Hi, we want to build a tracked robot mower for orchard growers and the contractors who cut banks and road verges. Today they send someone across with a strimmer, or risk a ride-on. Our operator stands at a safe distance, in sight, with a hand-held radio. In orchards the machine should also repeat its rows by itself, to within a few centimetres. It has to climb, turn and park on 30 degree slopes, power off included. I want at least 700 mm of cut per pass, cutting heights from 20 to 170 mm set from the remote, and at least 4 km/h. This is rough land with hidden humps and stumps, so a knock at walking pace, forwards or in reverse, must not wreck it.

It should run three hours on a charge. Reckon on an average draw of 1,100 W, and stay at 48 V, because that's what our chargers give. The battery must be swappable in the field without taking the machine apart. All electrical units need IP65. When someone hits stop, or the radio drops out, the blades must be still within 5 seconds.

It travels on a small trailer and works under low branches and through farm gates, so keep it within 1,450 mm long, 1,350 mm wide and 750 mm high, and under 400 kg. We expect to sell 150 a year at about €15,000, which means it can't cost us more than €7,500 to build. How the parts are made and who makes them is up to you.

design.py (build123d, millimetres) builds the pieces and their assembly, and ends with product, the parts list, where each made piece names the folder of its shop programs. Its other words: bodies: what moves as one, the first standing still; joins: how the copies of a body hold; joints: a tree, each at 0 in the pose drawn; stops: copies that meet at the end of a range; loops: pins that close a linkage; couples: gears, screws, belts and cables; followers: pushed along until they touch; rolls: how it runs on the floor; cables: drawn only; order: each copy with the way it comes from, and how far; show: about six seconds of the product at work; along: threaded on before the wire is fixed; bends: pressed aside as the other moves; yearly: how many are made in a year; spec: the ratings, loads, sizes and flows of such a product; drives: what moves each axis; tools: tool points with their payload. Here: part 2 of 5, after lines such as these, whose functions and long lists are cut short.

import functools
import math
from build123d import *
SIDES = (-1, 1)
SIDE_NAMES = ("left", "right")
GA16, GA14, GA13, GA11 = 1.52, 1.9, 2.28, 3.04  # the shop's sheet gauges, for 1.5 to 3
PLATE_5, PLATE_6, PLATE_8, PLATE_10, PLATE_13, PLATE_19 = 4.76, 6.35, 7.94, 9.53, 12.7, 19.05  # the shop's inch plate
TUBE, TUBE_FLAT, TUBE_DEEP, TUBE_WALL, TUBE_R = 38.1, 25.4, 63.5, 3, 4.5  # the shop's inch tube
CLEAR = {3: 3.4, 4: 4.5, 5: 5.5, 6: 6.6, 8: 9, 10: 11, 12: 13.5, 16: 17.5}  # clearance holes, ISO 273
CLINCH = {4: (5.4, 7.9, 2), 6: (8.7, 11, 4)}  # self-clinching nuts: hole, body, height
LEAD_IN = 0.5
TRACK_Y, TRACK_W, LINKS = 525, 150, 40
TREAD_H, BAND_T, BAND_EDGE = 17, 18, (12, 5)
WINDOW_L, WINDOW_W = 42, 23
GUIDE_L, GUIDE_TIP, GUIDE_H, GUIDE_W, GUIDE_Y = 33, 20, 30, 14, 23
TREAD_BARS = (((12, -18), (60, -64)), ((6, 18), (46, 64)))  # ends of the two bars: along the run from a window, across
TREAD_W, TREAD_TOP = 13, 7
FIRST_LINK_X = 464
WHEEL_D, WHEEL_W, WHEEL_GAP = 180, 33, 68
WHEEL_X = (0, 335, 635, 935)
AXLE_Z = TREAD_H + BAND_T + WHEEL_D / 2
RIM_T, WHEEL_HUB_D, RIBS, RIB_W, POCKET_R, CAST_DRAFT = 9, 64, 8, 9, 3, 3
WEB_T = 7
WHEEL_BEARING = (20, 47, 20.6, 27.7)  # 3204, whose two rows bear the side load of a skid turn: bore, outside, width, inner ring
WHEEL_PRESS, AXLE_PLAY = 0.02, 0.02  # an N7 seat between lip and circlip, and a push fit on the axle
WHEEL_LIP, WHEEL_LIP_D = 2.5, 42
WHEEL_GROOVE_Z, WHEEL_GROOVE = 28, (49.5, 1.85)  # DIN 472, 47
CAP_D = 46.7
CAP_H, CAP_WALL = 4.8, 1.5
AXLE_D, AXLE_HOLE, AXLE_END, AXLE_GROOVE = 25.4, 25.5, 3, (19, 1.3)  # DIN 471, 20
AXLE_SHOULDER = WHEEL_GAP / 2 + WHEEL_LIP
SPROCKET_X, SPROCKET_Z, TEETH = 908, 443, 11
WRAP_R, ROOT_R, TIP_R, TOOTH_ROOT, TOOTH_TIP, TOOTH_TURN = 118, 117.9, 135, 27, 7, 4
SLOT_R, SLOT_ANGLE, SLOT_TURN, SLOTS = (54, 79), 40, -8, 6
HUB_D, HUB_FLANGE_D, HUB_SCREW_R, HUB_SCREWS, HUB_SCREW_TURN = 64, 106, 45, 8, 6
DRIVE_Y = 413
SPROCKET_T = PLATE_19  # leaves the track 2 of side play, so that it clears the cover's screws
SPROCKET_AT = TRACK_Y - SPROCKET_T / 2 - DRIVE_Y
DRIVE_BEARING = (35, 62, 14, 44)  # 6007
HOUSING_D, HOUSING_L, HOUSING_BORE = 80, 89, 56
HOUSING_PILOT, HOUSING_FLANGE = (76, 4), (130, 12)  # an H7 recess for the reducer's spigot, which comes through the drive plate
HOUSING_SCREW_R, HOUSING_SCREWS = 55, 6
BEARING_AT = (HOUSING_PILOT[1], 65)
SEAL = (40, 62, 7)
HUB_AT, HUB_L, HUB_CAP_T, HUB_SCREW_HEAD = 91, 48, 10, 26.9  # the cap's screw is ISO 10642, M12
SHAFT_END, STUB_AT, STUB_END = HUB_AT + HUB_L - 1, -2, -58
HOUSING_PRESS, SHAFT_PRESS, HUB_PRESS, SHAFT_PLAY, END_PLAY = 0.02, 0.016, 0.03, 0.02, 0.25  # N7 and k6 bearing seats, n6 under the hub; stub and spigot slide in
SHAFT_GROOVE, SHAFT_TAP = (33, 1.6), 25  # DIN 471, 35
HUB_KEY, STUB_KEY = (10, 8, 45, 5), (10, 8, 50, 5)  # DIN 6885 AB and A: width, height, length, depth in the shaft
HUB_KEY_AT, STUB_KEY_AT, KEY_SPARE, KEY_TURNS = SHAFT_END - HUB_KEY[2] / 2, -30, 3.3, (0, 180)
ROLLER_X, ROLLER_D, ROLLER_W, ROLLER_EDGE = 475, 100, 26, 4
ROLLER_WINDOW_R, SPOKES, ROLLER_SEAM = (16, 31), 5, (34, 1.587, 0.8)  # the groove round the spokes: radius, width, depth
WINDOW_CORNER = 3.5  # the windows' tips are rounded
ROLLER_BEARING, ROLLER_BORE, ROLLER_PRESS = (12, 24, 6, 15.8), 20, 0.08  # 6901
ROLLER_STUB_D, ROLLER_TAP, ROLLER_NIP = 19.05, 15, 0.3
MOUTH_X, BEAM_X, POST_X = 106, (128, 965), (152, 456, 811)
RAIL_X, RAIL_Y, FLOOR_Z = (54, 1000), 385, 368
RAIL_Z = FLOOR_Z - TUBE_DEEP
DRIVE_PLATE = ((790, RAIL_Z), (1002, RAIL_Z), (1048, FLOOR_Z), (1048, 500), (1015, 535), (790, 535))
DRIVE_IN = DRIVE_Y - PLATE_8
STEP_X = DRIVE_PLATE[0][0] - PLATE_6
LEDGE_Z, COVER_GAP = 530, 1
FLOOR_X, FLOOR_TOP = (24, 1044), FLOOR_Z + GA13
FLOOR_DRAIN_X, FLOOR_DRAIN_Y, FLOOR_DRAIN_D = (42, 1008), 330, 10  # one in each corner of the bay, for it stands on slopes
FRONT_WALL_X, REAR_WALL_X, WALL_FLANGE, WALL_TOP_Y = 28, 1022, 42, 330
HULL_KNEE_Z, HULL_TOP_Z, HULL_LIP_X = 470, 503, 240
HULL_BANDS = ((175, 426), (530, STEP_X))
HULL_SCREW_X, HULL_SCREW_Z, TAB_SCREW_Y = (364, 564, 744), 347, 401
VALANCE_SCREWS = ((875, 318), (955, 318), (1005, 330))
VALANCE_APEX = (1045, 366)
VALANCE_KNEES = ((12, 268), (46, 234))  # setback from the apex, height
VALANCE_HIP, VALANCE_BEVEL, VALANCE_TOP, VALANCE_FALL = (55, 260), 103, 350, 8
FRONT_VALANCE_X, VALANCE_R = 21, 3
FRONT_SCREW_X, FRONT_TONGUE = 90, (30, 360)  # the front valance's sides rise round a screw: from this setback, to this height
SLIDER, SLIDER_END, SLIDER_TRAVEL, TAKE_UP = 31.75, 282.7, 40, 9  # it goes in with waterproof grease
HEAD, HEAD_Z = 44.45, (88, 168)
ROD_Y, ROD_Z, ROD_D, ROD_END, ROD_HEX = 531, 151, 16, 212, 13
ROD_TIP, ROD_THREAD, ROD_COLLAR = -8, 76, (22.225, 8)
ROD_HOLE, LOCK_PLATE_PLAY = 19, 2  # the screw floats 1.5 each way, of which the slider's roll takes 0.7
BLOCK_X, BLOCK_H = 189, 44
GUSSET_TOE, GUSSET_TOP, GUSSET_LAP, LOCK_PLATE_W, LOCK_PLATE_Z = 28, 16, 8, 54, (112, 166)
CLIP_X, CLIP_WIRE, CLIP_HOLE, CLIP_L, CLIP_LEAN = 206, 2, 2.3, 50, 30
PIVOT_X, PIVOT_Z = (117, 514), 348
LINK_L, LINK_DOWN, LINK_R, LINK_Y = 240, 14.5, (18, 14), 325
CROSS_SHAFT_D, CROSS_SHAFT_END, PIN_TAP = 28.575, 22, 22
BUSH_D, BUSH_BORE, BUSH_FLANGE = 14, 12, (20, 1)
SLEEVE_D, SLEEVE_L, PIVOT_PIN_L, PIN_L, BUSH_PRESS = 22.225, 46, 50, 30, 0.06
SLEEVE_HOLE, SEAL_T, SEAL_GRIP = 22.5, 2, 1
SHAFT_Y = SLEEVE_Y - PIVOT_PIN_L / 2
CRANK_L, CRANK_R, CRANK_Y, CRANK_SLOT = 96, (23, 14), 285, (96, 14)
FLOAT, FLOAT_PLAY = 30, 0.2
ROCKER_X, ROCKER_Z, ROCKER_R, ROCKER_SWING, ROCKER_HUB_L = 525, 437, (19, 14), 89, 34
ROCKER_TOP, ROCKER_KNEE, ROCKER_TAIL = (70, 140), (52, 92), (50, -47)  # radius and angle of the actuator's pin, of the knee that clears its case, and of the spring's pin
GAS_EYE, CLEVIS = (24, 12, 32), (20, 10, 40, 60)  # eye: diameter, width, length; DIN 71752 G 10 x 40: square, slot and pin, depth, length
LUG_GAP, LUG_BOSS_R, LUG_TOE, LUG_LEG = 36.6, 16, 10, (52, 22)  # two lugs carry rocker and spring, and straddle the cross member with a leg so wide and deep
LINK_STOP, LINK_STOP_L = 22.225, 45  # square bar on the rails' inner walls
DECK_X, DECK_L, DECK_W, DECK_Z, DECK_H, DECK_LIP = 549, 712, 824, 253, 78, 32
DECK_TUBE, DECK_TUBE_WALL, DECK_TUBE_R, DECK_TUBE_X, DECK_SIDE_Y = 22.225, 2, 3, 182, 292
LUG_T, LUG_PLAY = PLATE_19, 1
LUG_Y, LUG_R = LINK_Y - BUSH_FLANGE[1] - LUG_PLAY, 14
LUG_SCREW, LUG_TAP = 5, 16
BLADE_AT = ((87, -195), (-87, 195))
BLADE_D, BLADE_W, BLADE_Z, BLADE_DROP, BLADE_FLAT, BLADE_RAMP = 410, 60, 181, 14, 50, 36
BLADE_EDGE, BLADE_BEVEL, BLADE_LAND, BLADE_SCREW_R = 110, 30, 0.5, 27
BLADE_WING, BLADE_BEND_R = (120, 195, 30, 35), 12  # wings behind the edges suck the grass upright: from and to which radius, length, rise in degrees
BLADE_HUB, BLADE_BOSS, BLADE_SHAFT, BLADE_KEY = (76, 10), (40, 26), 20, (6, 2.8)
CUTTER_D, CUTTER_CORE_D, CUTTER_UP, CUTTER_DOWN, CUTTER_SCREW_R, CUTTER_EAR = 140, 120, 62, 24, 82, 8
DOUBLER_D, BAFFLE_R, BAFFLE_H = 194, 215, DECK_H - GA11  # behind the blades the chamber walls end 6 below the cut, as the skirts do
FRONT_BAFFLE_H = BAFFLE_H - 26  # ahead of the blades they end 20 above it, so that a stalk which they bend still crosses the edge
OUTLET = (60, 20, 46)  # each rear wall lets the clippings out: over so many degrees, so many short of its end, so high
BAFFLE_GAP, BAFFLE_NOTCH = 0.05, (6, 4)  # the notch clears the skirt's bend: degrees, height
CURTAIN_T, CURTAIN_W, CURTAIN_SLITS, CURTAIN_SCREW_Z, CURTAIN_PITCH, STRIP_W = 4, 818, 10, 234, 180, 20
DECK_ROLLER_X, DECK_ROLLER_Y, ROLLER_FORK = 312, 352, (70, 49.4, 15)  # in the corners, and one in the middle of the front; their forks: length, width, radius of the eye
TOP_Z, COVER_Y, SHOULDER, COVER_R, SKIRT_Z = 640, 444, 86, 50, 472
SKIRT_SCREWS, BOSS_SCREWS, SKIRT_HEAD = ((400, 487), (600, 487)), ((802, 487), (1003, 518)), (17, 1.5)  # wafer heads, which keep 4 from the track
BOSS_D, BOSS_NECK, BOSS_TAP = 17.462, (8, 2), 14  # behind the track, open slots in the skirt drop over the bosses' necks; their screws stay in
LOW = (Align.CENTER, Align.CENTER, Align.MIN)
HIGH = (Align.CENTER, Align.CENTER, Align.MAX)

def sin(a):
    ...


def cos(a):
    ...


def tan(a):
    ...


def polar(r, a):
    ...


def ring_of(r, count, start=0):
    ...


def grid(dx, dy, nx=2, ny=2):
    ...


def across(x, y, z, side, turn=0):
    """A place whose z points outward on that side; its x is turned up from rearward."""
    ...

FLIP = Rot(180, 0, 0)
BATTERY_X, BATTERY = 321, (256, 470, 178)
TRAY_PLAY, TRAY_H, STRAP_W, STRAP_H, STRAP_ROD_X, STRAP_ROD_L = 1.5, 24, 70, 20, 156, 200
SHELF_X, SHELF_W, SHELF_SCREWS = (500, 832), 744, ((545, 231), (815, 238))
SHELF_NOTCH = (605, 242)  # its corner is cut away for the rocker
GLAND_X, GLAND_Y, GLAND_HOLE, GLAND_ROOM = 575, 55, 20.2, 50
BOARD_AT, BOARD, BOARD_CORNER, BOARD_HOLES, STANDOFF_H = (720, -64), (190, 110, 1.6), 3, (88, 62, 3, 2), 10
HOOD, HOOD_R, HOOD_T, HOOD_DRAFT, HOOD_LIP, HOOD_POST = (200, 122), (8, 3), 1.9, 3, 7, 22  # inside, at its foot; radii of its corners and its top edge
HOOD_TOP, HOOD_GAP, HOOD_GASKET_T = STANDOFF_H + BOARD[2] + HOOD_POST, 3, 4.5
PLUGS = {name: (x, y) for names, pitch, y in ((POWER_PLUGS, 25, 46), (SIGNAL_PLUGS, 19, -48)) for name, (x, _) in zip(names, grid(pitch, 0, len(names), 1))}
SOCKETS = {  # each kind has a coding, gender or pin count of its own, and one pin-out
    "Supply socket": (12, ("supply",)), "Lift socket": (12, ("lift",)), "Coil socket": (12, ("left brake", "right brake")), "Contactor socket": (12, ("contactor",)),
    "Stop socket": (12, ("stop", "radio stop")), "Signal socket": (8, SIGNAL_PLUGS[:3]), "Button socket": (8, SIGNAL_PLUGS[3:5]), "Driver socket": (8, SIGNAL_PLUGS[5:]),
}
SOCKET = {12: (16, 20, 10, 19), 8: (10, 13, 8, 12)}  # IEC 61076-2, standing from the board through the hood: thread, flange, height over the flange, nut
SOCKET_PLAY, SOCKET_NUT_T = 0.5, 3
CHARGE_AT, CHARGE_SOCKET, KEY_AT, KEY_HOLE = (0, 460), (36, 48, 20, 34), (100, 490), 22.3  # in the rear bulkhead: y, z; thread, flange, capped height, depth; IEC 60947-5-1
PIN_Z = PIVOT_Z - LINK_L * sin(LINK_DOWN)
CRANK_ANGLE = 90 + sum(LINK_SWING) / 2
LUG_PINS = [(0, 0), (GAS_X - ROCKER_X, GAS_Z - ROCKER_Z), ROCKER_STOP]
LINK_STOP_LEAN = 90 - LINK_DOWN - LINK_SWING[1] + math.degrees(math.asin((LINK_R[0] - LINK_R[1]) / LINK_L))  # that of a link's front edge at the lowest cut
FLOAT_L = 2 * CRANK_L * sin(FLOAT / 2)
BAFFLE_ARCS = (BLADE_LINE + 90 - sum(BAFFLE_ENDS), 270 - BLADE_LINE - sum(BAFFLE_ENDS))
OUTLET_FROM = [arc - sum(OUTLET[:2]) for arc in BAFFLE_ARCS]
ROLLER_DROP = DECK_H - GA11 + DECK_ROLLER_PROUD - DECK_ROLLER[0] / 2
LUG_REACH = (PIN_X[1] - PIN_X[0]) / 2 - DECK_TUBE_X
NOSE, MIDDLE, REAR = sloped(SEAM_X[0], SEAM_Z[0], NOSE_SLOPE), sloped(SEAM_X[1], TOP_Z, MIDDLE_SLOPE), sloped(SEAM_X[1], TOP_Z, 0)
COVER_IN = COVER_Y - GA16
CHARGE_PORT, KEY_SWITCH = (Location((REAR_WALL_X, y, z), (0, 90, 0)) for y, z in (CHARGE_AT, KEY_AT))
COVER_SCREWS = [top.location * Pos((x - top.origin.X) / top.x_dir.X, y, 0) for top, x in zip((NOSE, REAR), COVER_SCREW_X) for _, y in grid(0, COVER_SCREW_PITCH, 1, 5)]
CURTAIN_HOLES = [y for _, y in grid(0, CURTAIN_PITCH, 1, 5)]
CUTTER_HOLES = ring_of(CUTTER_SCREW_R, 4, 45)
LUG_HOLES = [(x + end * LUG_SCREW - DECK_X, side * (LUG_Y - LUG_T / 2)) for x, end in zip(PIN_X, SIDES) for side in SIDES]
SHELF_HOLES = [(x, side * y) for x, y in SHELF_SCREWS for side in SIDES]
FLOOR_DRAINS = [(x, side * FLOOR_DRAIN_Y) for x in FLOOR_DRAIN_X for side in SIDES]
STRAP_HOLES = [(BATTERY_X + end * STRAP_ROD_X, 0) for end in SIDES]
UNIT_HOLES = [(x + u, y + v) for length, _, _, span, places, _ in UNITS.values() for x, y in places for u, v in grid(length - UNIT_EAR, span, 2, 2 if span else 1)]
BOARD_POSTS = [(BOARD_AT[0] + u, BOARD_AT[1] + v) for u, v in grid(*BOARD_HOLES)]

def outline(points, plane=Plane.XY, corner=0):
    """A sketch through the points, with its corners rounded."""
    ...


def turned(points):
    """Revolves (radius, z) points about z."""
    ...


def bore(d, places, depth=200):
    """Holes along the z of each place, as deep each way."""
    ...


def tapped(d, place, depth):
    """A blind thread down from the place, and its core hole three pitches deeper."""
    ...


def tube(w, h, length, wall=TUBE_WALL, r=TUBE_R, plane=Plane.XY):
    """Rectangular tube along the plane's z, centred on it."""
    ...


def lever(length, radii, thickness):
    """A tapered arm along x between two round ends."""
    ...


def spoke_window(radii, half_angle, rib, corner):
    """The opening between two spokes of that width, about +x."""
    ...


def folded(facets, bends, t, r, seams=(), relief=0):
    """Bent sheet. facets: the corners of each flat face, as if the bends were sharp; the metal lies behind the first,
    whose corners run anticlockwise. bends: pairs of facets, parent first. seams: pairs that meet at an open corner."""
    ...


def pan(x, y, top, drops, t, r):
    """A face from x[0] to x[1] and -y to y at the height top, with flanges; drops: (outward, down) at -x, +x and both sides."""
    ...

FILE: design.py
def make_step_plate():  # ties the drive plate to the rail, and closes the hull side's end
    with BuildPart() as plate:
        extrude(outline([(RAIL_Y, RAIL_Z), (DRIVE_Y, RAIL_Z), (DRIVE_Y, HULL_KNEE_Z - 55), (COVER_IN - COVER_GAP, HULL_KNEE_Z - 4), (COVER_IN - COVER_GAP, LEDGE_Z), (RAIL_Y, LEDGE_Z)]), PLATE_6, dir=(0, 0, 1))
        bore(6, [(TAB_SCREW_Y, HULL_SCREW_Z)])
    return plate.part


def make_drive_ledge():  # keeps what the track throws out of the gap between drive plate and cover
    with BuildPart() as ledge:
        Box(REAR_WALL_X - DRIVE_PLATE[0][0], COVER_IN - COVER_GAP - DRIVE_Y, GA14, align=HIGH)
    return ledge.part


def make_floor():
    step = DRIVE_PLATE[0][0]
    half = [(FLOOR_X[0], RAIL_Y), (step, RAIL_Y), (step, DRIVE_IN), (FLOOR_X[1], DRIVE_IN)]
    with BuildPart() as floor:
        extrude(outline([(x, -y) for x, y in half] + half[::-1]), GA13, dir=(0, 0, 1))
        with BuildSketch():
            with Locations((PIVOT_X[0], CRANK_Y)):
                RectangleRounded(*CRANK_SLOT, 3)
            with Locations(*[(POST_X[1], CRANK_Y + side * (LUG_GAP + PLATE_6) / 2) for side in SIDES]):  # for the legs of the actuator's lugs
                Rectangle(LUG_LEG[0] + 0.6, PLATE_6 + 0.6)
        extrude(amount=GA13, mode=Mode.SUBTRACT)
        bore(GLAND_HOLE, [(GLAND_X, side * GLAND_Y) for side in SIDES])
        bore(CLINCH[6][0], SHELF_HOLES + STRAP_HOLES)
        bore(FLOOR_DRAIN_D, FLOOR_DRAINS)
    return floor.part


def bulkhead(x, top, half, way, screws):
    """A wall across the hull that follows the cover's shoulders, with a flange along x (that way) under its top."""
    inside = top.offset(-GA16)
    z = inside.origin.Z + (x - inside.origin.X) * top.x_dir.Z / top.x_dir.X
    setback, r = COVER_R * tan(22.5), COVER_R - GA16 - COVER_GAP
    bends = (((COVER_Y - COVER_R, -SHOULDER - setback), (22.5, 45)), ((COVER_Y - SHOULDER - setback, -COVER_R), (45, 67.5)))
    half = [*half, *[(y + r * cos(a), z + (w + GA16 + r * sin(a)) / top.x_dir.X) for (y, w), angles in bends for a in angles], (WALL_TOP_Y, z)]
    wall = [(x, -way * y, h) for y, h in half] + [(x, way * y, h) for y, h in half[::-1]]
    edge = [Vector(x, side * WALL_TOP_Y, z) for side in SIDES]
    folded({"wall": wall, "flange": edge + [p + top.x_dir * way * WALL_FLANGE for p in edge[::-1]]}, [("wall", "flange")], GA14, 2)
    bore(CLINCH[6][0], screws, 6)


def make_front_bulkhead():
    with BuildPart() as wall:
        bulkhead(FRONT_WALL_X, NOSE, [(RAIL_Y - 0.5, FLOOR_TOP), (COVER_IN - 2 * COVER_GAP, HULL_KNEE_Z)], 1, COVER_SCREWS[:5])
    return wall.part


def make_rear_bulkhead():
    with BuildPart() as wall:
        bulkhead(REAR_WALL_X, REAR, [(DRIVE_IN, FLOOR_TOP), (DRIVE_IN, LEDGE_Z), (COVER_IN - COVER_GAP, LEDGE_Z)], -1, COVER_SCREWS[5:])
        bore(CHARGE_SOCKET[0] + SOCKET_PLAY, [CHARGE_PORT], 5)
        bore(KEY_HOLE, [KEY_SWITCH], 5)
    return wall.part


def make_right_hull_side():
    y, knee, front, tab = RAIL_Y + GA16, FLOOR_TOP, FRONT_WALL_X + GA14, STEP_X - GA16
    facets = {"slope": [(front, y, knee), (front, COVER_IN, HULL_KNEE_Z), (STEP_X, COVER_IN, HULL_KNEE_Z), (STEP_X, y, knee)],
              "lip": [(HULL_LIP_X, COVER_IN, HULL_KNEE_Z), (HULL_LIP_X, COVER_IN, HULL_TOP_Z), (STEP_X, COVER_IN, HULL_TOP_Z), (STEP_X, COVER_IN, HULL_KNEE_Z)],
              "tab": [(tab, y, RAIL_Z), (tab, y, knee - 8), (tab, DRIVE_Y - 1, knee - 8), (tab, DRIVE_Y - 1, RAIL_Z)]}
    for name, (x0, x1) in zip(("front band", "rear band"), HULL_BANDS):
        facets[name] = [(x0, y, RAIL_Z), (x0, y, knee), (min(x1, tab), y, knee), (min(x1, tab), y, RAIL_Z)]
    with BuildPart() as side:
        folded(facets, [("slope", "lip"), ("slope", "front band"), ("slope", "rear band"), ("rear band", "tab")], GA16, 2)
        bore(CLEAR[6], [across(x, y, HULL_SCREW_Z, 1) for x in HULL_SCREW_X] + [Location((tab, TAB_SCREW_Y, HULL_SCREW_Z), (0, 90, 0))], 4)
        bore(CLINCH[6][0], [across(x, COVER_IN, z, 1) for x, z in SKIRT_SCREWS], 4)
    return side.part


def make_left_hull_side():
    return mirror(make_right_hull_side(), Plane.XZ)


def valance(x, way, y, depth, tongue):
    """The faceted apron under one end of the hull, which faces that way along x; tongue: the further corners of its sides."""
    (b1, z1), (b2, z2), (bh, zh), z0 = *VALANCE_KNEES, VALANCE_HIP, VALANCE_APEX[1]
    lean = bh / (z0 - zh)
    y1, y2 = y - VALANCE_BEVEL, y - VALANCE_BEVEL * (lean * (z0 - z2) - b2) / (lean * (z0 - z1) - b1)
    cut = (z0 - VALANCE_TOP) / (z0 - z1)
    crown, shoulder = (b1 * cut, y - VALANCE_BEVEL * cut, VALANCE_TOP), (lean * (z0 - VALANCE_TOP), y, VALANCE_TOP)
    knee, shin, hip = (b1, y1, z1), (b2, y2, z2), (bh, y, zh)
    toe, thigh = (depth, y2, z2 - (depth - b2) * tan(VALANCE_FALL)), (depth, y, zh - (depth - bh) * tan(VALANCE_FALL))

    def placed(side, *points):
        return [(x - way * b, side * v, z) for b, v, z in points]

    facets = {name: placed(way, low, high) + placed(-way, high, low) for name, high, low in (("face", crown, knee), ("bevel", knee, shin), ("bottom", shin, toe))}
    bends, seams = [("face", "bevel"), ("bevel", "bottom")], []
    for name, side in zip(SIDE_NAMES, SIDES):
        corner, flank, wing = (f"{name} {k}" for k in ("corner", "flank", "wing"))
        facets |= {corner: placed(side, crown, knee, shin, hip, shoulder), wing: placed(side, shin, toe, thigh, hip),
                   flank: placed(side, shoulder, hip, thigh, *[(b, y, z) for b, z in tongue])}
        bends += [("face", corner), (corner, flank), ("bottom", wing)]
        seams += [("bevel", corner), (corner, wing), (flank, wing)]
    folded(facets, bends, GA16, VALANCE_R, seams, relief=2)


def make_front_valance():
    depth = PIVOT_X[0] - SLEEVE_D / 2 - 6 - FRONT_VALANCE_X
    with BuildPart() as apron:
        valance(FRONT_VALANCE_X, -1, RAIL_Y + GA16, depth, [(depth, FRONT_TONGUE[1]), FRONT_TONGUE, (FRONT_TONGUE[0], VALANCE_TOP)])
        bore(CLEAR[6], [across(FRONT_SCREW_X, RAIL_Y, HULL_SCREW_Z, side) for side in SIDES], 4)
    return apron.part


def make_rear_valance():
    depth, reach = VALANCE_APEX[0] - WHEEL_X[3] + 6, VALANCE_APEX[0] - VALANCE_SCREWS[0][0] + 15
    with BuildPart() as apron:
        valance(VALANCE_APEX[0], 1, DRIVE_IN, depth, [(depth, RAIL_Z + 1), (reach, RAIL_Z + 1), (reach, VALANCE_TOP)])
        bore(CLINCH[6][0], [across(x, DRIVE_IN, z, side) for x, z in VALANCE_SCREWS for side in SIDES], 4)
    return apron.part


def make_cover_boss():
    r, neck, shoulder = BOSS_D / 2, BOSS_NECK[0] / 2, COVER_IN - DRIVE_Y
    with BuildPart() as boss:
        turned([(0, 0), (r, 0), (r, shoulder - 1), (r - 1, shoulder), (neck, shoulder), (neck, shoulder + BOSS_NECK[1]), (0, shoulder + BOSS_NECK[1])])
        tapped(6, Pos(0, 0, shoulder + BOSS_NECK[1]), BOSS_TAP)
    return boss.part


# Running gear


def track_wheels(out):
    """What the track wraps, clockwise from the idler: centre, radius so far outside its inner face, and the directions in which it arrives and leaves."""
    rounds = [(WHEEL_X[0], AXLE_Z, WHEEL_D / 2), (SPROCKET_X, SPROCKET_Z, WRAP_R), (WHEEL_X[3], AXLE_Z, WHEEL_D / 2)]
    runs = [math.degrees(math.atan2(b[1] - a[1], b[0] - a[0]) + math.asin((b[2] - a[2]) / math.dist(a[:2], b[:2]))) for a, b in zip(rounds, rounds[1:] + rounds[:1])]
    return [(Vector(x, z), r + out, runs[k - 1], runs[k - 1] - (runs[k - 1] - runs[k]) % 360) for k, (x, z, r) in enumerate(rounds)]


def track_path(out):
    arcs = [[centre + Vector(polar(r, a + 90)) for a in (come, (come + go) / 2, go)] for centre, r, come, go in track_wheels(out)]
    edges = [e for arc, following in zip(arcs, arcs[1:] + arcs[:1]) for e in (Edge.make_three_point_arc(*arc), Edge.make_line(arc[2], following[0]))]
    return [Plane.XZ.location * e for e in edges]


def link_places(ahead=0):
    """Places on the band's middle line, so far ahead of each window: x along the run, z out of the track."""
    edges, places = track_path(BAND_T / 2), []
    length = sum(e.length for e in edges)
    for k in range(LINKS):
        s = (k * length / LINKS + ahead - FIRST_LINK_X) % length
        for edge in edges:
            if 0 <= s < edge.length:
                way = edge.tangent_at(s / edge.length)
                places.append(Location(Plane(edge.position_at(s / edge.length), x_dir=way, z_dir=way.cross(Vector(0, 1, 0)))))
            s -= edge.length
    return places


def rubber_lug(foot, tip):
    """A tapered rubber block between two rectangles: z, length, width."""
    with BuildPart() as block:
        for z, length, width in (foot, tip):
            with BuildSketch(Plane.XY.offset(z)):
                Rectangle(length, width)
        loft(ruled=True)
    return block.part


def make_track():
    guide = rubber_lug((3 - BAND_T / 2, GUIDE_L, GUIDE_W), (-BAND_T / 2 - GUIDE_H, GUIDE_TIP, GUIDE_W - 4))
    lugs = [place * Pos(0, side * GUIDE_Y, 0) * guide for place in link_places() for side in SIDES]
    tread = extrude(Face(Wire(track_path(BAND_T + TREAD_H))), TRACK_W, both=True)
    for (u0, v0), (u1, v1) in TREAD_BARS:
        length = math.hypot(u1 - u0, v1 - v0)
        bar = rubber_lug((-1, length + 3, TREAD_W), (BAND_T / 2 + TREAD_H + 1, length, TREAD_TOP))
        lugs += [place * Location((0, (v0 + v1) / 2, 0), (0, 0, math.degrees(math.atan2(v1 - v0, u1 - u0)))) * bar & tread for place in link_places((u0 + u1) / 2)]
    with BuildPart() as track:
        edge, flat = TRACK_W / 2, TRACK_W / 2 - BAND_EDGE[0]
        sections = [(-edge, BAND_T - BAND_EDGE[1]), (-flat, BAND_T), (flat, BAND_T), (edge, BAND_T - BAND_EDGE[1])]
        add(Solid.make_loft([Wire(track_path(out)).moved(Pos(0, y, 0)) for y, out in sections], ruled=True))
        extrude(Face(Wire(track_path(0))), TRACK_W, both=True, mode=Mode.SUBTRACT)
        with Locations(*link_places()):
            Box(WINDOW_L, WINDOW_W, 2 * BAND_T, mode=Mode.SUBTRACT)
        add(lugs)
    return track.part


def wheel_pockets():
    """The pockets between the ribs, in both faces."""
    deep, radii = (WHEEL_W - WEB_T) / 2, (WHEEL_HUB_D / 2, WHEEL_D / 2 - RIM_T)
    with BuildPart() as pocket:
        for z in (WHEEL_W - deep, WHEEL_W + 3):
            inset = (WHEEL_W - z) * tan(CAST_DRAFT)
            with BuildSketch(Plane.XY.offset(z)):
                add(spoke_window((radii[0] + inset, radii[1] - inset), 180 / RIBS, RIB_W + 2 * inset, POCKET_R + 1 - inset))
        loft(ruled=True)
        fillet(pocket.faces().sort_by(Axis.Z)[0].edges(), 2)
    return [Rot(0, 0, 360 * (k + 0.5) / RIBS) * face * pocket.part for k in range(RIBS) for face in (Pos(), Pos(0, 0, WHEEL_W) * FLIP)]


def make_wheel():
    seat, groove, rim = (WHEEL_BEARING[1] - WHEEL_PRESS) / 2, WHEEL_GROOVE[0] / 2, WHEEL_D / 2
    with BuildPart() as wheel:
        turned([(WHEEL_LIP_D / 2, 0), (rim - 1, 0), (rim, 1), (rim, WHEEL_W - 1), (rim - 1, WHEEL_W), (seat + LEAD_IN, WHEEL_W), (seat, WHEEL_W - LEAD_IN),
                (seat, WHEEL_GROOVE_Z + WHEEL_GROOVE[1]), (groove, WHEEL_GROOVE_Z + WHEEL_GROOVE[1]), (groove, WHEEL_GROOVE_Z), (seat, WHEEL_GROOVE_Z), (seat, WHEEL_LIP), (WHEEL_LIP_D / 2, WHEEL_LIP)])
        add(wheel_pockets(), mode=Mode.SUBTRACT)
    return wheel.part


def make_wheel_cap():
    r, lean = CAP_D / 2, CAP_H * tan(1.5)
    with BuildPart() as cap:
        turned([(r - CAP_WALL, 0), (r, 0), (r - lean, CAP_H), (0, CAP_H), (0, CAP_H - CAP_WALL), (r - CAP_WALL - lean, CAP_H - CAP_WALL)])
        fillet(cap.faces().filter_by(Plane.XY).sort_by(Axis.Z)[1].edges(), 1)
    return cap.part


def make_axle():
    seat, groove, clip = (WHEEL_BEARING[0] - AXLE_PLAY) / 2, AXLE_GROOVE[0] / 2, AXLE_SHOULDER + WHEEL_BEARING[2]
    half = [(AXLE_D / 2, AXLE_SHOULDER), (seat, AXLE_SHOULDER), (seat, clip), (groove, clip), (groove, clip + AXLE_GROOVE[1]), (seat, clip + AXLE_GROOVE[1]),
            (seat, clip + AXLE_END - LEAD_IN), (seat - LEAD_IN, clip + AXLE_END), (0, clip + AXLE_END)]
    with BuildPart() as axle:
        turned([(r, -z) for r, z in half[::-1]] + half)
    return axle.part


def roller_window():
    """An almond between the rim and two flaring spokes, about +x."""
    with BuildSketch() as window:
        Circle(ROLLER_WINDOW_R[1])
        with Locations((ROLLER_WINDOW_R[1], 0)):
            Circle(ROLLER_WINDOW_R[1] - ROLLER_WINDOW_R[0], mode=Mode.INTERSECT)
        fillet([v for v in window.vertices() if abs(v.Y) > 1], WINDOW_CORNER)
    return window.sketch


def make_carrier_roller(groove=True):
    seat, deep = (ROLLER_BEARING[1] - ROLLER_PRESS) / 2, ROLLER_W / 2 - ROLLER_BEARING[2]
    half = [(ROLLER_BORE / 2, deep), (seat, deep), (seat, ROLLER_W / 2 - LEAD_IN), (seat + LEAD_IN, ROLLER_W / 2), (ROLLER_D / 2, ROLLER_W / 2)]
    with BuildPart() as roller:
        turned([(r, -z) for r, z in half] + half[::-1])
        fillet(roller.edges().filter_by(GeomType.CIRCLE).sort_by(SortBy.RADIUS)[-2:], ROLLER_EDGE)
        with BuildSketch():
            with PolarLocations(0, SPOKES, 180 / SPOKES):
                add(roller_window())
        extrude(amount=ROLLER_W, both=True, mode=Mode.SUBTRACT)
        if groove:
            with BuildSketch(Plane.XY.offset(ROLLER_W / 2)):
                Circle(ROLLER_SEAM[0] + ROLLER_SEAM[1] / 2)
                Circle(ROLLER_SEAM[0] - ROLLER_SEAM[1] / 2, mode=Mode.SUBTRACT)
            extrude(amount=-ROLLER_SEAM[2], mode=Mode.SUBTRACT)
    return roller.part


def make_roller_stub():  # z = 0 on the roller's outer face; it ends short of that, so that its screw clamps the inner rings
    seat, length = (ROLLER_BEARING[0] - AXLE_PLAY) / 2, TRACK_Y + ROLLER_W / 2 - RAIL_Y
    with BuildPart() as stub:
        turned([(0, -length), (ROLLER_STUB_D / 2, -length), (ROLLER_STUB_D / 2, -ROLLER_W - 3), (ROLLER_BEARING[3] / 2, -ROLLER_W), (seat, -ROLLER_W),
                (seat, -ROLLER_NIP - LEAD_IN), (seat - LEAD_IN, -ROLLER_NIP), (0, -ROLLER_NIP)])
        tapped(6, Pos(0, 0, -ROLLER_NIP), ROLLER_TAP)
    return stub.part


def make_slider():
    with BuildPart() as slider:
        tube(SLIDER, SLIDER, SLIDER_END - HEAD / 2, plane=Plane.YZ.offset((SLIDER_END + HEAD / 2) / 2))
    return slider.part


def make_idler_head():  # z = 0 on the axle
    with BuildPart() as head:
        with Locations((0, 0, HEAD_Z[0] - AXLE_Z)):
            Box(HEAD, HEAD, HEAD_Z[1] - HEAD_Z[0], align=LOW)
        bore(AXLE_HOLE, [across(0, 0, 0, 1)])
        bore(ROD_D, [Location((0, ROD_Y - TRACK_Y, ROD_Z - AXLE_Z), (0, 90, 0))])
    return head.part


def make_tension_screw():  # z is the product's x
    r, collar, back, neck = ROD_D / 2, ROD_COLLAR[0] / 2, BLOCK_X - ROD_COLLAR[1], BLOCK_X + PLATE_13 - 1
    with BuildPart() as screw:
        turned([(0, ROD_TIP), (r - 1.5, ROD_TIP), (r, ROD_TIP + 1.5), (r, back), (collar, back), (collar, BLOCK_X), (r, BLOCK_X), (r, ROD_END - 2), (r - 2, ROD_END), (0, ROD_END)])
        with BuildSketch(Plane.XY.offset(neck)):
            Circle(ROD_D)
            RegularPolygon(ROD_HEX / 2, 6, major_radius=False, rotation=30, mode=Mode.SUBTRACT)
        extrude(amount=ROD_END - neck, mode=Mode.SUBTRACT)
        bore(CLIP_HOLE, [Location((0, 0, CLIP_X), (0, 90, 0))])
    return screw.part


def make_tension_block():
    with BuildPart() as block:
        Box(TUBE, BLOCK_H, PLATE_13, align=(Align.CENTER, Align.MIN, Align.MIN))
        bore(ROD_HOLE, [(ROD_Y - TRACK_Y, ROD_Z - AXLE_Z)])
    return block.part


def make_tension_gusset():
    front = -GUSSET_TOP - GUSSET_TOE
    with BuildPart() as gusset:
        extrude(outline([(front, -GUSSET_LAP), (PLATE_13 / 2, -GUSSET_LAP), (PLATE_13 / 2, BLOCK_H), (-GUSSET_TOP, BLOCK_H), (-GUSSET_TOP, GUSSET_TOE), (front, 0)], corner=3), PLATE_5)
    return gusset.part

def make_lock_plate():  # straddles the beam, and so keeps the screw's hexagon from turning
    (low, high), w, gap = (z - AXLE_Z for z in LOCK_PLATE_Z), LOCK_PLATE_W / 2, TUBE / 2 + LOCK_PLATE_PLAY
    with BuildPart() as plate:
        with BuildSketch():
            add(outline([(-w, low), (-gap, low), (-gap, 0.5), (gap, 0.5), (gap, low), (w, low), (w, high), (-w, high)], corner=1.5))
            with Locations((ROD_Y - TRACK_Y, ROD_Z - AXLE_Z)):
                RegularPolygon(ROD_HEX / 2 + 0.2, 6, major_radius=False, rotation=CLIP_LEAN, mode=Mode.SUBTRACT)
        extrude(amount=GA11)
    return plate.part


# Track drive


def make_sprocket():
    with BuildPart() as sprocket:
        with BuildSketch() as plate:
            Circle(ROOT_R)
            with PolarLocations(0, TEETH):
                foot = math.sqrt(ROOT_R**2 - (TOOTH_ROOT / 2) ** 2)
                Polygon((foot - 5, -TOOTH_ROOT / 2), (foot, -TOOTH_ROOT / 2), (TIP_R, -TOOTH_TIP / 2), (TIP_R, TOOTH_TIP / 2), (foot, TOOTH_ROOT / 2), (foot - 5, TOOTH_ROOT / 2), align=None)
            fillet(plate.vertices(), 4)
            with PolarLocations(0, SLOTS, SLOT_TURN):
                add(spoke_window(SLOT_R, SLOT_ANGLE / 2 + 2, 3, 5), mode=Mode.SUBTRACT)
        extrude(amount=SPROCKET_T)
        bore(HUB_D + 0.4, [(0, 0)])
        bore(CLEAR[8], ring_of(HUB_SCREW_R, HUB_SCREWS, HUB_SCREW_TURN))
    return sprocket.part


def keyway(d, width, spare, turn=0):
    """A keyway right through a bore, turned so far from +x."""
    Box(d / 2 + spare, width, 400, (0, 0, turn), (Align.MIN, Align.CENTER, Align.CENTER), Mode.SUBTRACT)


def make_sprocket_hub():
    seat, flange = DRIVE_BEARING[0] / 2, SPROCKET_AT - HUB_AT
    with BuildPart() as hub:
        turned([(seat + LEAD_IN, 0), (HUB_FLANGE_D / 2 - LEAD_IN, 0), (HUB_FLANGE_D / 2, LEAD_IN), (HUB_FLANGE_D / 2, flange), (HUB_D / 2, flange), (HUB_D / 2, HUB_L - LEAD_IN),
                (HUB_D / 2 - LEAD_IN, HUB_L), (seat, HUB_L), (seat, LEAD_IN)])
        for turn in KEY_TURNS:
            keyway(DRIVE_BEARING[0], HUB_KEY[0], KEY_SPARE, turn)
        bore(8, ring_of(HUB_SCREW_R, HUB_SCREWS, HUB_SCREW_TURN))
    return hub.part


def make_hub_cap():
    r, hole, head = HUB_D / 2, CLEAR[12] / 2, HUB_SCREW_HEAD / 2
    with BuildPart() as cap:
        turned([(hole, 0), (r, 0), (r, HUB_CAP_T - 2), (r - 2, HUB_CAP_T), (head, HUB_CAP_T), (hole, HUB_CAP_T - head + hole)])
    return cap.part


def make_bearing_housing():
    seat, pilot, (flange, thick) = (DRIVE_BEARING[1] - HOUSING_PRESS) / 2, HOUSING_PILOT[0] / 2, HOUSING_FLANGE
    with BuildPart() as housing:
        turned([(pilot + LEAD_IN, 0), (flange / 2, 0), (flange / 2, thick - LEAD_IN), (flange / 2 - LEAD_IN, thick),
                (HOUSING_D / 2, thick), (HOUSING_D / 2, HOUSING_L - 1), (HOUSING_D / 2 - 1, HOUSING_L), (seat + 1, HOUSING_L), (seat, HOUSING_L - 1), (seat, BEARING_AT[1]),
                (HOUSING_BORE / 2, BEARING_AT[1]), (HOUSING_BORE / 2, BEARING_AT[0] + DRIVE_BEARING[2]), (seat, BEARING_AT[0] + DRIVE_BEARING[2]),
                (seat, BEARING_AT[0] + 1), (seat + 1, BEARING_AT[0]), (pilot, BEARING_AT[0]), (pilot, LEAD_IN)])
        bore(CLEAR[8], ring_of(HOUSING_SCREW_R, HOUSING_SCREWS))
    return housing.part


def key_places(key, z):
    """The floors of the drive shaft's two opposite key seats: x along the shaft, z outward."""
    return [Rot(0, 0, turn) * Location(Plane((DRIVE_BEARING[0] / 2 - key[3], 0, z), x_dir=(0, 0, 1), z_dir=(1, 0, 0))) for turn in KEY_TURNS]


def key_outline(key, square=False):
    """Both ends round, or the one at +x square."""
    with BuildSketch() as plan:
        SlotOverall(key[2], key[0])
        if square:
            Rectangle(key[2] / 2, key[0], align=(Align.MIN, Align.CENTER))
    return plan.sketch


def make_drive_shaft():
    r, collar, groove, clip = (DRIVE_BEARING[0] + SHAFT_PRESS) / 2, BEARING_AT[1] + DRIVE_BEARING[2], SHAFT_GROOVE[0] / 2, BEARING_AT[0] - END_PLAY
    stub, seat = (DRIVE_BEARING[0] - SHAFT_PLAY) / 2, (DRIVE_BEARING[0] + HUB_PRESS) / 2
    with BuildPart() as shaft:
        turned([(0, STUB_END), (stub - 1, STUB_END), (stub, STUB_END + 1), (stub, STUB_AT), (r, STUB_AT + LEAD_IN),
                (r, clip - SHAFT_GROOVE[1]), (groove, clip - SHAFT_GROOVE[1]), (groove, clip), (r, clip), (r, collar), (SEAL[0] / 2, collar),
                (SEAL[0] / 2, HUB_AT - 1), (SEAL[0] / 2 - LEAD_IN, HUB_AT), (seat, HUB_AT), (seat, SHAFT_END - 1), (seat - 1, SHAFT_END), (0, SHAFT_END)])
        tapped(12, Pos(0, 0, SHAFT_END), SHAFT_TAP)
        for key, z in ((HUB_KEY, HUB_KEY_AT), (STUB_KEY, STUB_KEY_AT)):
            with BuildSketch(*key_places(key, z)):
                add(key_outline(key, key is HUB_KEY))
            extrude(amount=key[1], mode=Mode.SUBTRACT)
    return shaft.part


# Lift


def bush_sleeve(length):
    r, seat, z = SLEEVE_D / 2, BUSH_D / 2, length / 2
    with BuildPart() as sleeve:
        turned([(seat + LEAD_IN, -z), (r, -z), (r, z), (seat + LEAD_IN, z), (seat, z - LEAD_IN), (seat, LEAD_IN - z)])
    return sleeve.part


def make_pivot_sleeve():
    return bush_sleeve(SLEEVE_L)


def make_rocker_hub():
    return bush_sleeve(ROCKER_HUB_L)


def make_cross_shaft():
    half = [(CROSS_SHAFT_D / 2, LINK_Y), (CROSS_SHAFT_END / 2, LINK_Y), (CROSS_SHAFT_END / 2, SHAFT_Y - LEAD_IN), (CROSS_SHAFT_END / 2 - LEAD_IN, SHAFT_Y), (0, SHAFT_Y)]
    with BuildPart() as shaft:
        turned([(r, -z) for r, z in half[::-1]] + half)
        for end in (Pos(), FLIP):
            tapped(10, end * Pos(0, 0, SHAFT_Y), PIN_TAP)
    return shaft.part


def make_lift_link():
    with BuildPart() as link:
        lever(LINK_L, LINK_R, PLATE_8)
        bore(CROSS_SHAFT_END + 0.3, [(0, 0)])
        bore(BUSH_D, [(LINK_L, 0)])
    return link.part


def make_lift_crank():  # the deck's weight keeps the actuator's pin at the end of the slot that lies on x
    with BuildPart() as crank:
        lever(CRANK_L, CRANK_R, PLATE_8)
        for width, mode in ((2 * CRANK_R[1], Mode.ADD), (BUSH_BORE + FLOAT_PLAY, Mode.SUBTRACT)):
            with BuildSketch(Location(polar(CRANK_L * cos(FLOAT / 2), FLOAT / 2))):
                SlotCenterToCenter(FLOAT_L, width, 90 + FLOAT / 2)
            extrude(amount=PLATE_8, mode=mode)
        bore(CROSS_SHAFT_D + 0.2, [(0, 0)])
    return crank.part


def make_rocker():  # drawn as it rests, seen from the left
    (hub, r), top, knee, tail = ROCKER_R, polar(*ROCKER_TOP), polar(*ROCKER_KNEE), polar(*ROCKER_TAIL)
    with BuildPart() as rocker:
        with BuildSketch():
            Polygon((0, 0), tail, knee, align=None)
            for start, end in (((0, 0), tail), (tail, knee), (knee, (0, 0)), (knee, top)):
                SlotCenterPoint((Vector(start) + Vector(end)) / 2, end, 2 * r)
            Circle(hub)
        extrude(amount=PLATE_8)
        bore(SLEEVE_HOLE, [(0, 0)])
        bore(BUSH_BORE, [top])
        bore(CLEVIS[1], [tail])
    return rocker.part


def make_actuator_lug():  # the origin is the rocker's pivot
    r, floor, (pivot, eye, stop) = LUG_BOSS_R, FLOOR_TOP - ROCKER_Z, LUG_PINS
    with BuildPart() as lug:
        with BuildSketch():
            Polygon((eye[0] - r - LUG_TOE, floor), (stop[0] + r + LUG_TOE, floor), (stop[0] + r, stop[1]), pivot, (eye[0] - r, eye[1]), align=None)
            for end in (eye, stop):
                SlotCenterPoint(Vector(end) / 2, end, 2 * r)
            with Locations((POST_X[1] - ROCKER_X, floor)):
                Rectangle(LUG_LEG[0], LUG_LEG[1] + GA13, align=(Align.CENTER, Align.MAX))
            with Locations((POST_X[1] - ROCKER_X, FLOOR_Z - ROCKER_Z)):
                Rectangle(TUBE_FLAT + 0.4, TUBE, align=(Align.CENTER, Align.MAX), mode=Mode.SUBTRACT)
        extrude(amount=PLATE_6)
        bore(BUSH_BORE, LUG_PINS)
    return lug.part


def make_link_stop():  # x = 0 in the middle of the face that the link meets
    with BuildPart() as stop:
        Box(2 * LINK_STOP_L, LINK_STOP, LINK_STOP)
        split(bisect_by=Plane((0, 0, 0), z_dir=(-cos(LINK_STOP_LEAN), 0, -sin(LINK_STOP_LEAN))))
    return stop.part


def make_crank_seal():  # the crank parts the lips of its slit, which keep clippings out of the bay
    with BuildPart() as seal:
        with BuildSketch():
            RectangleRounded(CRANK_SLOT[0] + 24, CRANK_SLOT[1] + 24, 6)
            SlotOverall(CRANK_SLOT[0] - 10, SEAL_GRIP, mode=Mode.SUBTRACT)
            with Locations(((FLOOR_TOP + SEAL_T / 2 - PIVOT_Z) / tan(CRANK_ANGLE), 0)):
                RectangleRounded(2 * CRANK_R[0] / sin(CRANK_ANGLE), PLATE_8 - SEAL_GRIP, 1, mode=Mode.SUBTRACT)
        extrude(amount=SEAL_T)
    return seal.part


# Deck; z = 0 on its top


def make_deck_shell():
    with BuildPart() as deck:
        pan((-DECK_L / 2, DECK_L / 2), DECK_W / 2, 0, ((0, DECK_LIP), (0, DECK_LIP), (0, DECK_H)), GA11, 3.5)
        bore(CUTTER_CORE_D + 1, BLADE_AT, 5)
        bore(CLEAR[8], [(x + u, y + v) for x, y in BLADE_AT for u, v in CUTTER_HOLES] + LUG_HOLES, 5)
        bore(CLEAR[6], [Location((0, y, CURTAIN_SCREW_Z - DECK_Z), (0, 90, 0)) for y in CURTAIN_HOLES], DECK_L)
    return deck.part


def make_motor_doubler():
    with BuildPart() as doubler:
        Cylinder(DOUBLER_D / 2, PLATE_10, align=LOW)
        bore(CUTTER_CORE_D + 1, [(0, 0)])
        bore(8, CUTTER_HOLES)
    return doubler.part


def wall_cuts(k, rear):
    """What is cut from the long (0) or short (1) wall: from which angle, over how many degrees, from and to which height.
    The top is notched at the end that meets the skirt, and a rear wall has its outlet."""
    high = BAFFLE_H if rear else FRONT_BAFFLE_H
    return [(k * (BAFFLE_ARCS[k] - BAFFLE_NOTCH[0]), BAFFLE_NOTCH[0], high - BAFFLE_NOTCH[1], high)] + [(OUTLET_FROM[k], OUTLET[0], 0, OUTLET[2])] * rear


def chamber_wall(k, rear):
    """A rolled strip from +x round, with z = 0 at its foot."""
    high = BAFFLE_H if rear else FRONT_BAFFLE_H
    with BuildPart() as wall:
        revolve(outline([(BAFFLE_R, 0), (BAFFLE_R + GA11, 0), (BAFFLE_R + GA11, high), (BAFFLE_R, high)], Plane.XZ), Axis.Z, BAFFLE_ARCS[k])
        for start, arc, z0, z1 in wall_cuts(k, rear):
            with BuildSketch(Plane.XZ.rotated((0, 0, start))) as cut:
                with Locations((BAFFLE_R, (z0 + z1) / 2)):
                    Rectangle(4 * GA11, z1 - z0)
            revolve(cut.sketch, Axis.Z, arc, mode=Mode.SUBTRACT)
    return wall.part


def make_chamber_wall():  # behind the left blade
    return chamber_wall(0, rear=True)


def make_short_chamber_wall():  # behind the right blade
    return chamber_wall(1, rear=True)


def make_inlet_wall():  # ahead of the right blade
    return chamber_wall(0, rear=False)


def make_short_inlet_wall():  # ahead of the left blade
    return chamber_wall(1, rear=False)


def make_roller_fork():  # z = 0 under the deck's top
    x, y, r = ROLLER_FORK[0] / 2, ROLLER_FORK[1] / 2, ROLLER_FORK[2]
    leg = [(-x, 0), (x, 0), (x, -r), (r, -ROLLER_DROP - r), (-r, -ROLLER_DROP - r), (-x, -r)]
    facets = {"web": [(-x, -y, 0), (x, -y, 0), (x, y, 0), (-x, y, 0)]} | {s: [(u, s * y, w) for u, w in leg] for s in SIDES}
    with BuildPart() as bracket:
        folded(facets, [("web", s) for s in SIDES], GA11, 3.5)
        bore(BUSH_BORE + 0.2, [across(0, 0, -ROLLER_DROP, 1)])
    return bracket.part


def make_curtain():  # y = 0 on its screws
    low = DECK_Z - DECK_H + 2 - CURTAIN_SCREW_Z
    with BuildPart() as curtain:
        with BuildSketch():
            Polygon((-CURTAIN_W / 2, low), (CURTAIN_W / 2, low), (CURTAIN_W / 2, STRIP_W / 2), (-CURTAIN_W / 2, STRIP_W / 2), align=None)
            with Locations(*[(x, low) for x, _ in grid(CURTAIN_W / (CURTAIN_SLITS + 1), 0, CURTAIN_SLITS, 1)]):
                SlotOverall(2 * (-low - STRIP_W), CURTAIN_T, rotation=90, mode=Mode.SUBTRACT)
        extrude(amount=CURTAIN_T)
        bore(CLEAR[6], [(y, 0) for y in CURTAIN_HOLES])
    return curtain.part


def make_curtain_strip():
    with BuildPart() as strip:
        with BuildSketch():
            RectangleRounded(CURTAIN_W, STRIP_W, 2)
        extrude(amount=GA11)
        bore(CLEAR[6], [(y, 0) for y in CURTAIN_HOLES])
    return strip.part


def make_deck_cross_tube():
    with BuildPart() as part:
        tube(DECK_TUBE, DECK_TUBE, 2 * LUG_Y, DECK_TUBE_WALL, DECK_TUBE_R, Plane.ZX)
    return part.part


def make_deck_side_tube():
    with BuildPart() as part:
        tube(DECK_TUBE, DECK_TUBE, 2 * DECK_TUBE_X - DECK_TUBE, DECK_TUBE_WALL, DECK_TUBE_R, Plane.YZ)
    return part.part


def make_deck_lug():  # the origin is its pin; it stands on the deck and hooks over the cross tube, at +x
    foot, notch = DECK_Z - PIN_Z, LUG_REACH - DECK_TUBE / 2
    with BuildPart() as lug:
        with BuildSketch():
            Circle(LUG_R)
            Polygon((-LUG_R, 0), (-LUG_R, foot), (LUG_R, foot), (LUG_R, 0), align=None)
            with Locations((notch, foot + DECK_TUBE)):
                Rectangle(DECK_TUBE, 2 * DECK_TUBE, align=(Align.MIN, Align.MAX), mode=Mode.SUBTRACT)
        extrude(amount=LUG_T / 2, both=True)
        bore(BUSH_BORE, [(0, 0)])
        tapped(8, Location((-LUG_SCREW, foot, 0), (90, 0, 0)), LUG_TAP)
    return lug.part


def make_blade():  # z = 0 under its raised middle; it turns clockwise from above, which tightens its screw
    knee, tip, w = BLADE_FLAT + BLADE_RAMP, BLADE_D / 2, BLADE_W / 2
    stations = [(-tip, -BLADE_DROP), (-knee, -BLADE_DROP), (-BLADE_FLAT, 0), (BLADE_FLAT, 0), (knee, -BLADE_DROP), (tip, -BLADE_DROP)]
    facets = {k: [(a[0], -w, a[1]), (a[0], w, a[1]), (b[0], w, b[1]), (b[0], -w, b[1])] for k, (a, b) in enumerate(zip(stations, stations[1:]))}
    inner, outer, length, rise = BLADE_WING
    root, (back, up) = w + (BLADE_BEND_R + PLATE_5) * tan(rise / 2), polar(length, rise)
    for name, end in zip(SIDE_NAMES, SIDES):
        facets[name] = [(end * x, end * y, z - BLADE_DROP) for x, y, z in ((inner, root, 0), (outer, root, 0), (outer, root + back, up), (inner, root + back, up))]
    with BuildPart() as blade:
        folded(facets, [*[(k, k + 1) for k in range(4)], *zip((0, 4), SIDE_NAMES)], PLATE_5, BLADE_BEND_R)
        Cylinder(tip, 100, mode=Mode.INTERSECT)
        land = BLADE_LAND - BLADE_DROP
        bevel = extrude(outline([(-w - 1, land - tan(BLADE_BEVEL)), (-w - 1, land + 10), (10 / tan(BLADE_BEVEL) - w, land + 10)], Plane.YZ.offset(BLADE_EDGE)), tip, dir=(1, 0, 0), mode=Mode.PRIVATE)
        add([bevel, Rot(0, 0, 180) * bevel], mode=Mode.SUBTRACT)
        bore(BLADE_SHAFT, [(0, 0)])
        bore(CLEAR[8], ring_of(BLADE_SCREW_R, 2))
    return blade.part


def make_blade_hub():
    (flange, thick), (boss, high), seat = BLADE_HUB, BLADE_BOSS, BLADE_SHAFT / 2
    with BuildPart() as hub:
        turned([(seat, 0), (flange / 2, 0), (flange / 2, thick - LEAD_IN), (flange / 2 - LEAD_IN, thick), (boss / 2, thick), (boss / 2, high - LEAD_IN), (boss / 2 - LEAD_IN, high),
                (seat + LEAD_IN, high), (seat, high - LEAD_IN)])
        keyway(BLADE_SHAFT, *BLADE_KEY)
        bore(8, ring_of(BLADE_SCREW_R, 2))
    return hub.part


# Battery and electronics mounts


def make_battery_tray():  # drawn upside down
    x, y = (size / 2 + TRAY_PLAY + GA14 for size in BATTERY[:2])
    with BuildPart() as tray:
        pan((-x, x), y, 0, [(0, TRAY_H)] * 3, GA14, 2)
        bore(12, grid(BATTERY[0] / 2, BATTERY[1] / 3, 2, 3), 3)  # for plug welds
    return tray.part


def make_battery_strap():  # a channel, drawn upside down
    x, y = STRAP_ROD_X + 10, STRAP_W / 2
    facets = {"web": [(-x, -y, 0), (x, -y, 0), (x, y, 0), (-x, y, 0)]} | {s: [(-x, s * y, 0), (x, s * y, 0), (x, s * y, -STRAP_H), (-x, s * y, -STRAP_H)] for s in SIDES}
    with BuildPart() as strap:
        folded(facets, [("web", s) for s in SIDES], GA11, 3.5)
        bore(CLEAR[6], grid(2 * STRAP_ROD_X, 0, 2, 1))
    return strap.part


def make_electronics_plate():  # leads the drivers' heat into the floor
    with BuildPart() as plate:
        with BuildSketch() as plan:
            with Locations((sum(SHELF_X) / 2, 0)):
                Rectangle(SHELF_X[1] - SHELF_X[0], SHELF_W)
            with Locations(SHELF_NOTCH):
                Rectangle(SHELF_W, SHELF_W, align=(Align.MAX, Align.MIN), mode=Mode.SUBTRACT)
            fillet(plan.vertices(), 10)
        extrude(amount=PLATE_6)
        bore(GLAND_ROOM, [(GLAND_X, side * GLAND_Y) for side in SIDES])
        bore(CLEAR[6], SHELF_HOLES)
        bore(4, UNIT_HOLES)
        bore(3, BOARD_POSTS)
    return plate.part


def hood_form(out):
    """The hood's inside, grown by so much, with z = 0 on the electronics plate."""
    with BuildPart() as form:
        with BuildSketch(Plane.XY.offset(HOOD_GAP)):
            RectangleRounded(HOOD[0] + 2 * out, HOOD[1] + 2 * out, HOOD_R[0] + out)
        extrude(amount=HOOD_TOP - HOOD_GAP + out, taper=HOOD_DRAFT)
        fillet(form.faces().sort_by(Axis.Z)[-1].edges(), HOOD_R[1] + out)
    return form.part


def make_board_hood():  # it is screwed to posts over the board and clamped to the board's sockets, and its lip presses a third into a gasket
    with BuildPart() as hood:
        with Locations((0, 0, HOOD_GAP)):
            Box(HOOD[0] + 2 * HOOD_LIP, HOOD[1] + 2 * HOOD_LIP, HOOD_T, align=LOW)
        add(hood_form(HOOD_T))
        add(hood_form(0), mode=Mode.SUBTRACT)
        bore(CLEAR[3], grid(*BOARD_HOLES))
        for size, names in SOCKETS.values():
            bore(SOCKET[size][0] + SOCKET_PLAY, [PLUGS[name] for name in names])
    return hood.part


def make_hood_gasket():
    with BuildPart() as gasket:
        with BuildSketch():
            RectangleRounded(HOOD[0] + 2 * HOOD_LIP, HOOD[1] + 2 * HOOD_LIP, 3)
            RectangleRounded(*HOOD, HOOD_R[0], mode=Mode.SUBTRACT)
        extrude(amount=HOOD_GASKET_T)
    return gasket.part


def make_controller_board():
    with BuildPart() as board:
        with BuildSketch():
            RectangleRounded(*BOARD[:2], BOARD_CORNER)
        extrude(amount=BOARD[2])
        bore(3.2, grid(*BOARD_HOLES))
    return board.part


# Standard parts


def hexagon(across_flats, z0, z1, mode=Mode.ADD):
    with BuildSketch(Plane.XY.offset(z0)) as flats:
        RegularPolygon(across_flats / 2, 6, major_radius=False)
    extrude(flats.sketch, z1 - z0, mode=mode)


def round_bar(d, z0, z1, mode=Mode.ADD, at=(0, 0)):
    with Locations((*at, z0)):
        Cylinder(d / 2, z1 - z0, align=LOW, mode=mode)


@functools.cache
def make_cap_screw(d, length):  # ISO 4762
    head, key = {3: (5.5, 2.5), 4: (7, 3), 5: (8.5, 4), 6: (10, 5), 8: (13, 6), 10: (16, 8), 12: (18, 10)}[d]
    with BuildPart() as screw:
        turned([(0, -length), (0.42 * d, -length), (d / 2, 0.08 * d - length), (d / 2, 0), (head / 2, 0), (head / 2, 0.9 * d), (0.45 * head, d), (0, d)])
        hexagon(key, 0.45 * d, d, Mode.SUBTRACT)
    return screw.part


@functools.cache
def make_button_screw(d, length):  # ISO 7380
    head, key = {4: (7.6, 2.5), 5: (9.5, 3), 6: (10.5, 4), 8: (14, 5)}[d]
    with BuildPart() as screw:
        with BuildSketch(Plane.XZ):
            with BuildLine():
                Polyline((0.35 * d, 0.55 * d), (0, 0.55 * d), (0, -length), (0.42 * d, -length), (d / 2, 0.08 * d - length), (d / 2, 0), (head / 2, 0), (head / 2, 0.08 * d))
                RadiusArc((head / 2, 0.08 * d), (0.35 * d, 0.55 * d), -0.65 * head)
            make_face()
        revolve(axis=Axis.Z)
        hexagon(key, 0.2 * d, d, Mode.SUBTRACT)
    return screw.part


def make_flanged_screw():  # ISO 7380-2, M6 x 12
    with BuildPart() as screw:
        add(make_button_screw(6, 12))
        round_bar(13.6, 0, 1.2)
    return screw.part


@functools.cache
def make_wafer_screw(d, length):
    r, high = SKIRT_HEAD[0] / 2, SKIRT_HEAD[1]
    with BuildPart() as screw:
        turned([(0, -length), (0.42 * d, -length), (d / 2, 0.08 * d - length), (d / 2, 0), (r, 0), (r, LEAD_IN), (r - 2, high), (0, high)])
        hexagon(4, -1.5, high, Mode.SUBTRACT)
    return screw.part


def make_hub_screw(length=30):  # ISO 10642, M12
    r = HUB_SCREW_HEAD / 2
    with BuildPart() as screw:
        turned([(0, -length), (4.8, -length), (6, 1.2 - length), (6, 6 - r), (r, 0), (0, 0)])
        hexagon(8, -4.3, 0, Mode.SUBTRACT)
    return screw.part


@functools.cache
def make_shoulder_screw(length, thread=16):  # ISO 7379, 12 x length, M10
    with BuildPart() as screw:
        turned([(0, -thread), (4.3, -thread), (5, 0.7 - thread), (5, 0), (5.98, 0), (5.98, length), (9, length), (9, length + 8), (8, length + 9), (0, length + 9)])
        hexagon(6, length + 4, length + 9, Mode.SUBTRACT)
    return screw.part


@functools.cache
def make_rod(d, length):
    with BuildPart() as rod:
        round_bar(d, -length, 0)
        chamfer(rod.edges().filter_by(GeomType.CIRCLE), 0.1 * d)
    return rod.part


@functools.cache
def make_nut(d, across_flats, z0, z1):
    with BuildPart() as nut:
        hexagon(across_flats, z0, z1)
        round_bar(d, z0, z1, Mode.SUBTRACT)
    return nut.part


@functools.cache
def make_ring(inner, outer, z0, z1):
    with BuildPart() as ring:
        round_bar(outer, z0, z1)
        round_bar(inner, z0, z1, Mode.SUBTRACT)
    return ring.part


def make_inner_ring(bearing):
    return make_ring(bearing[0], bearing[3], 0, bearing[2])


def make_outer_ring(bearing):  # with its balls and seals
    return make_ring(bearing[3] + 0.2, bearing[1], 0, bearing[2])


@functools.cache
def make_clinch_nut(d):
    hole, body, high = CLINCH[d]
    with BuildPart() as nut:
        turned([(d / 2, -0.9), (hole / 2, -0.9), (hole / 2, 0), (body / 2, 0), (body / 2, high), (d / 2, high)])
    return nut.part
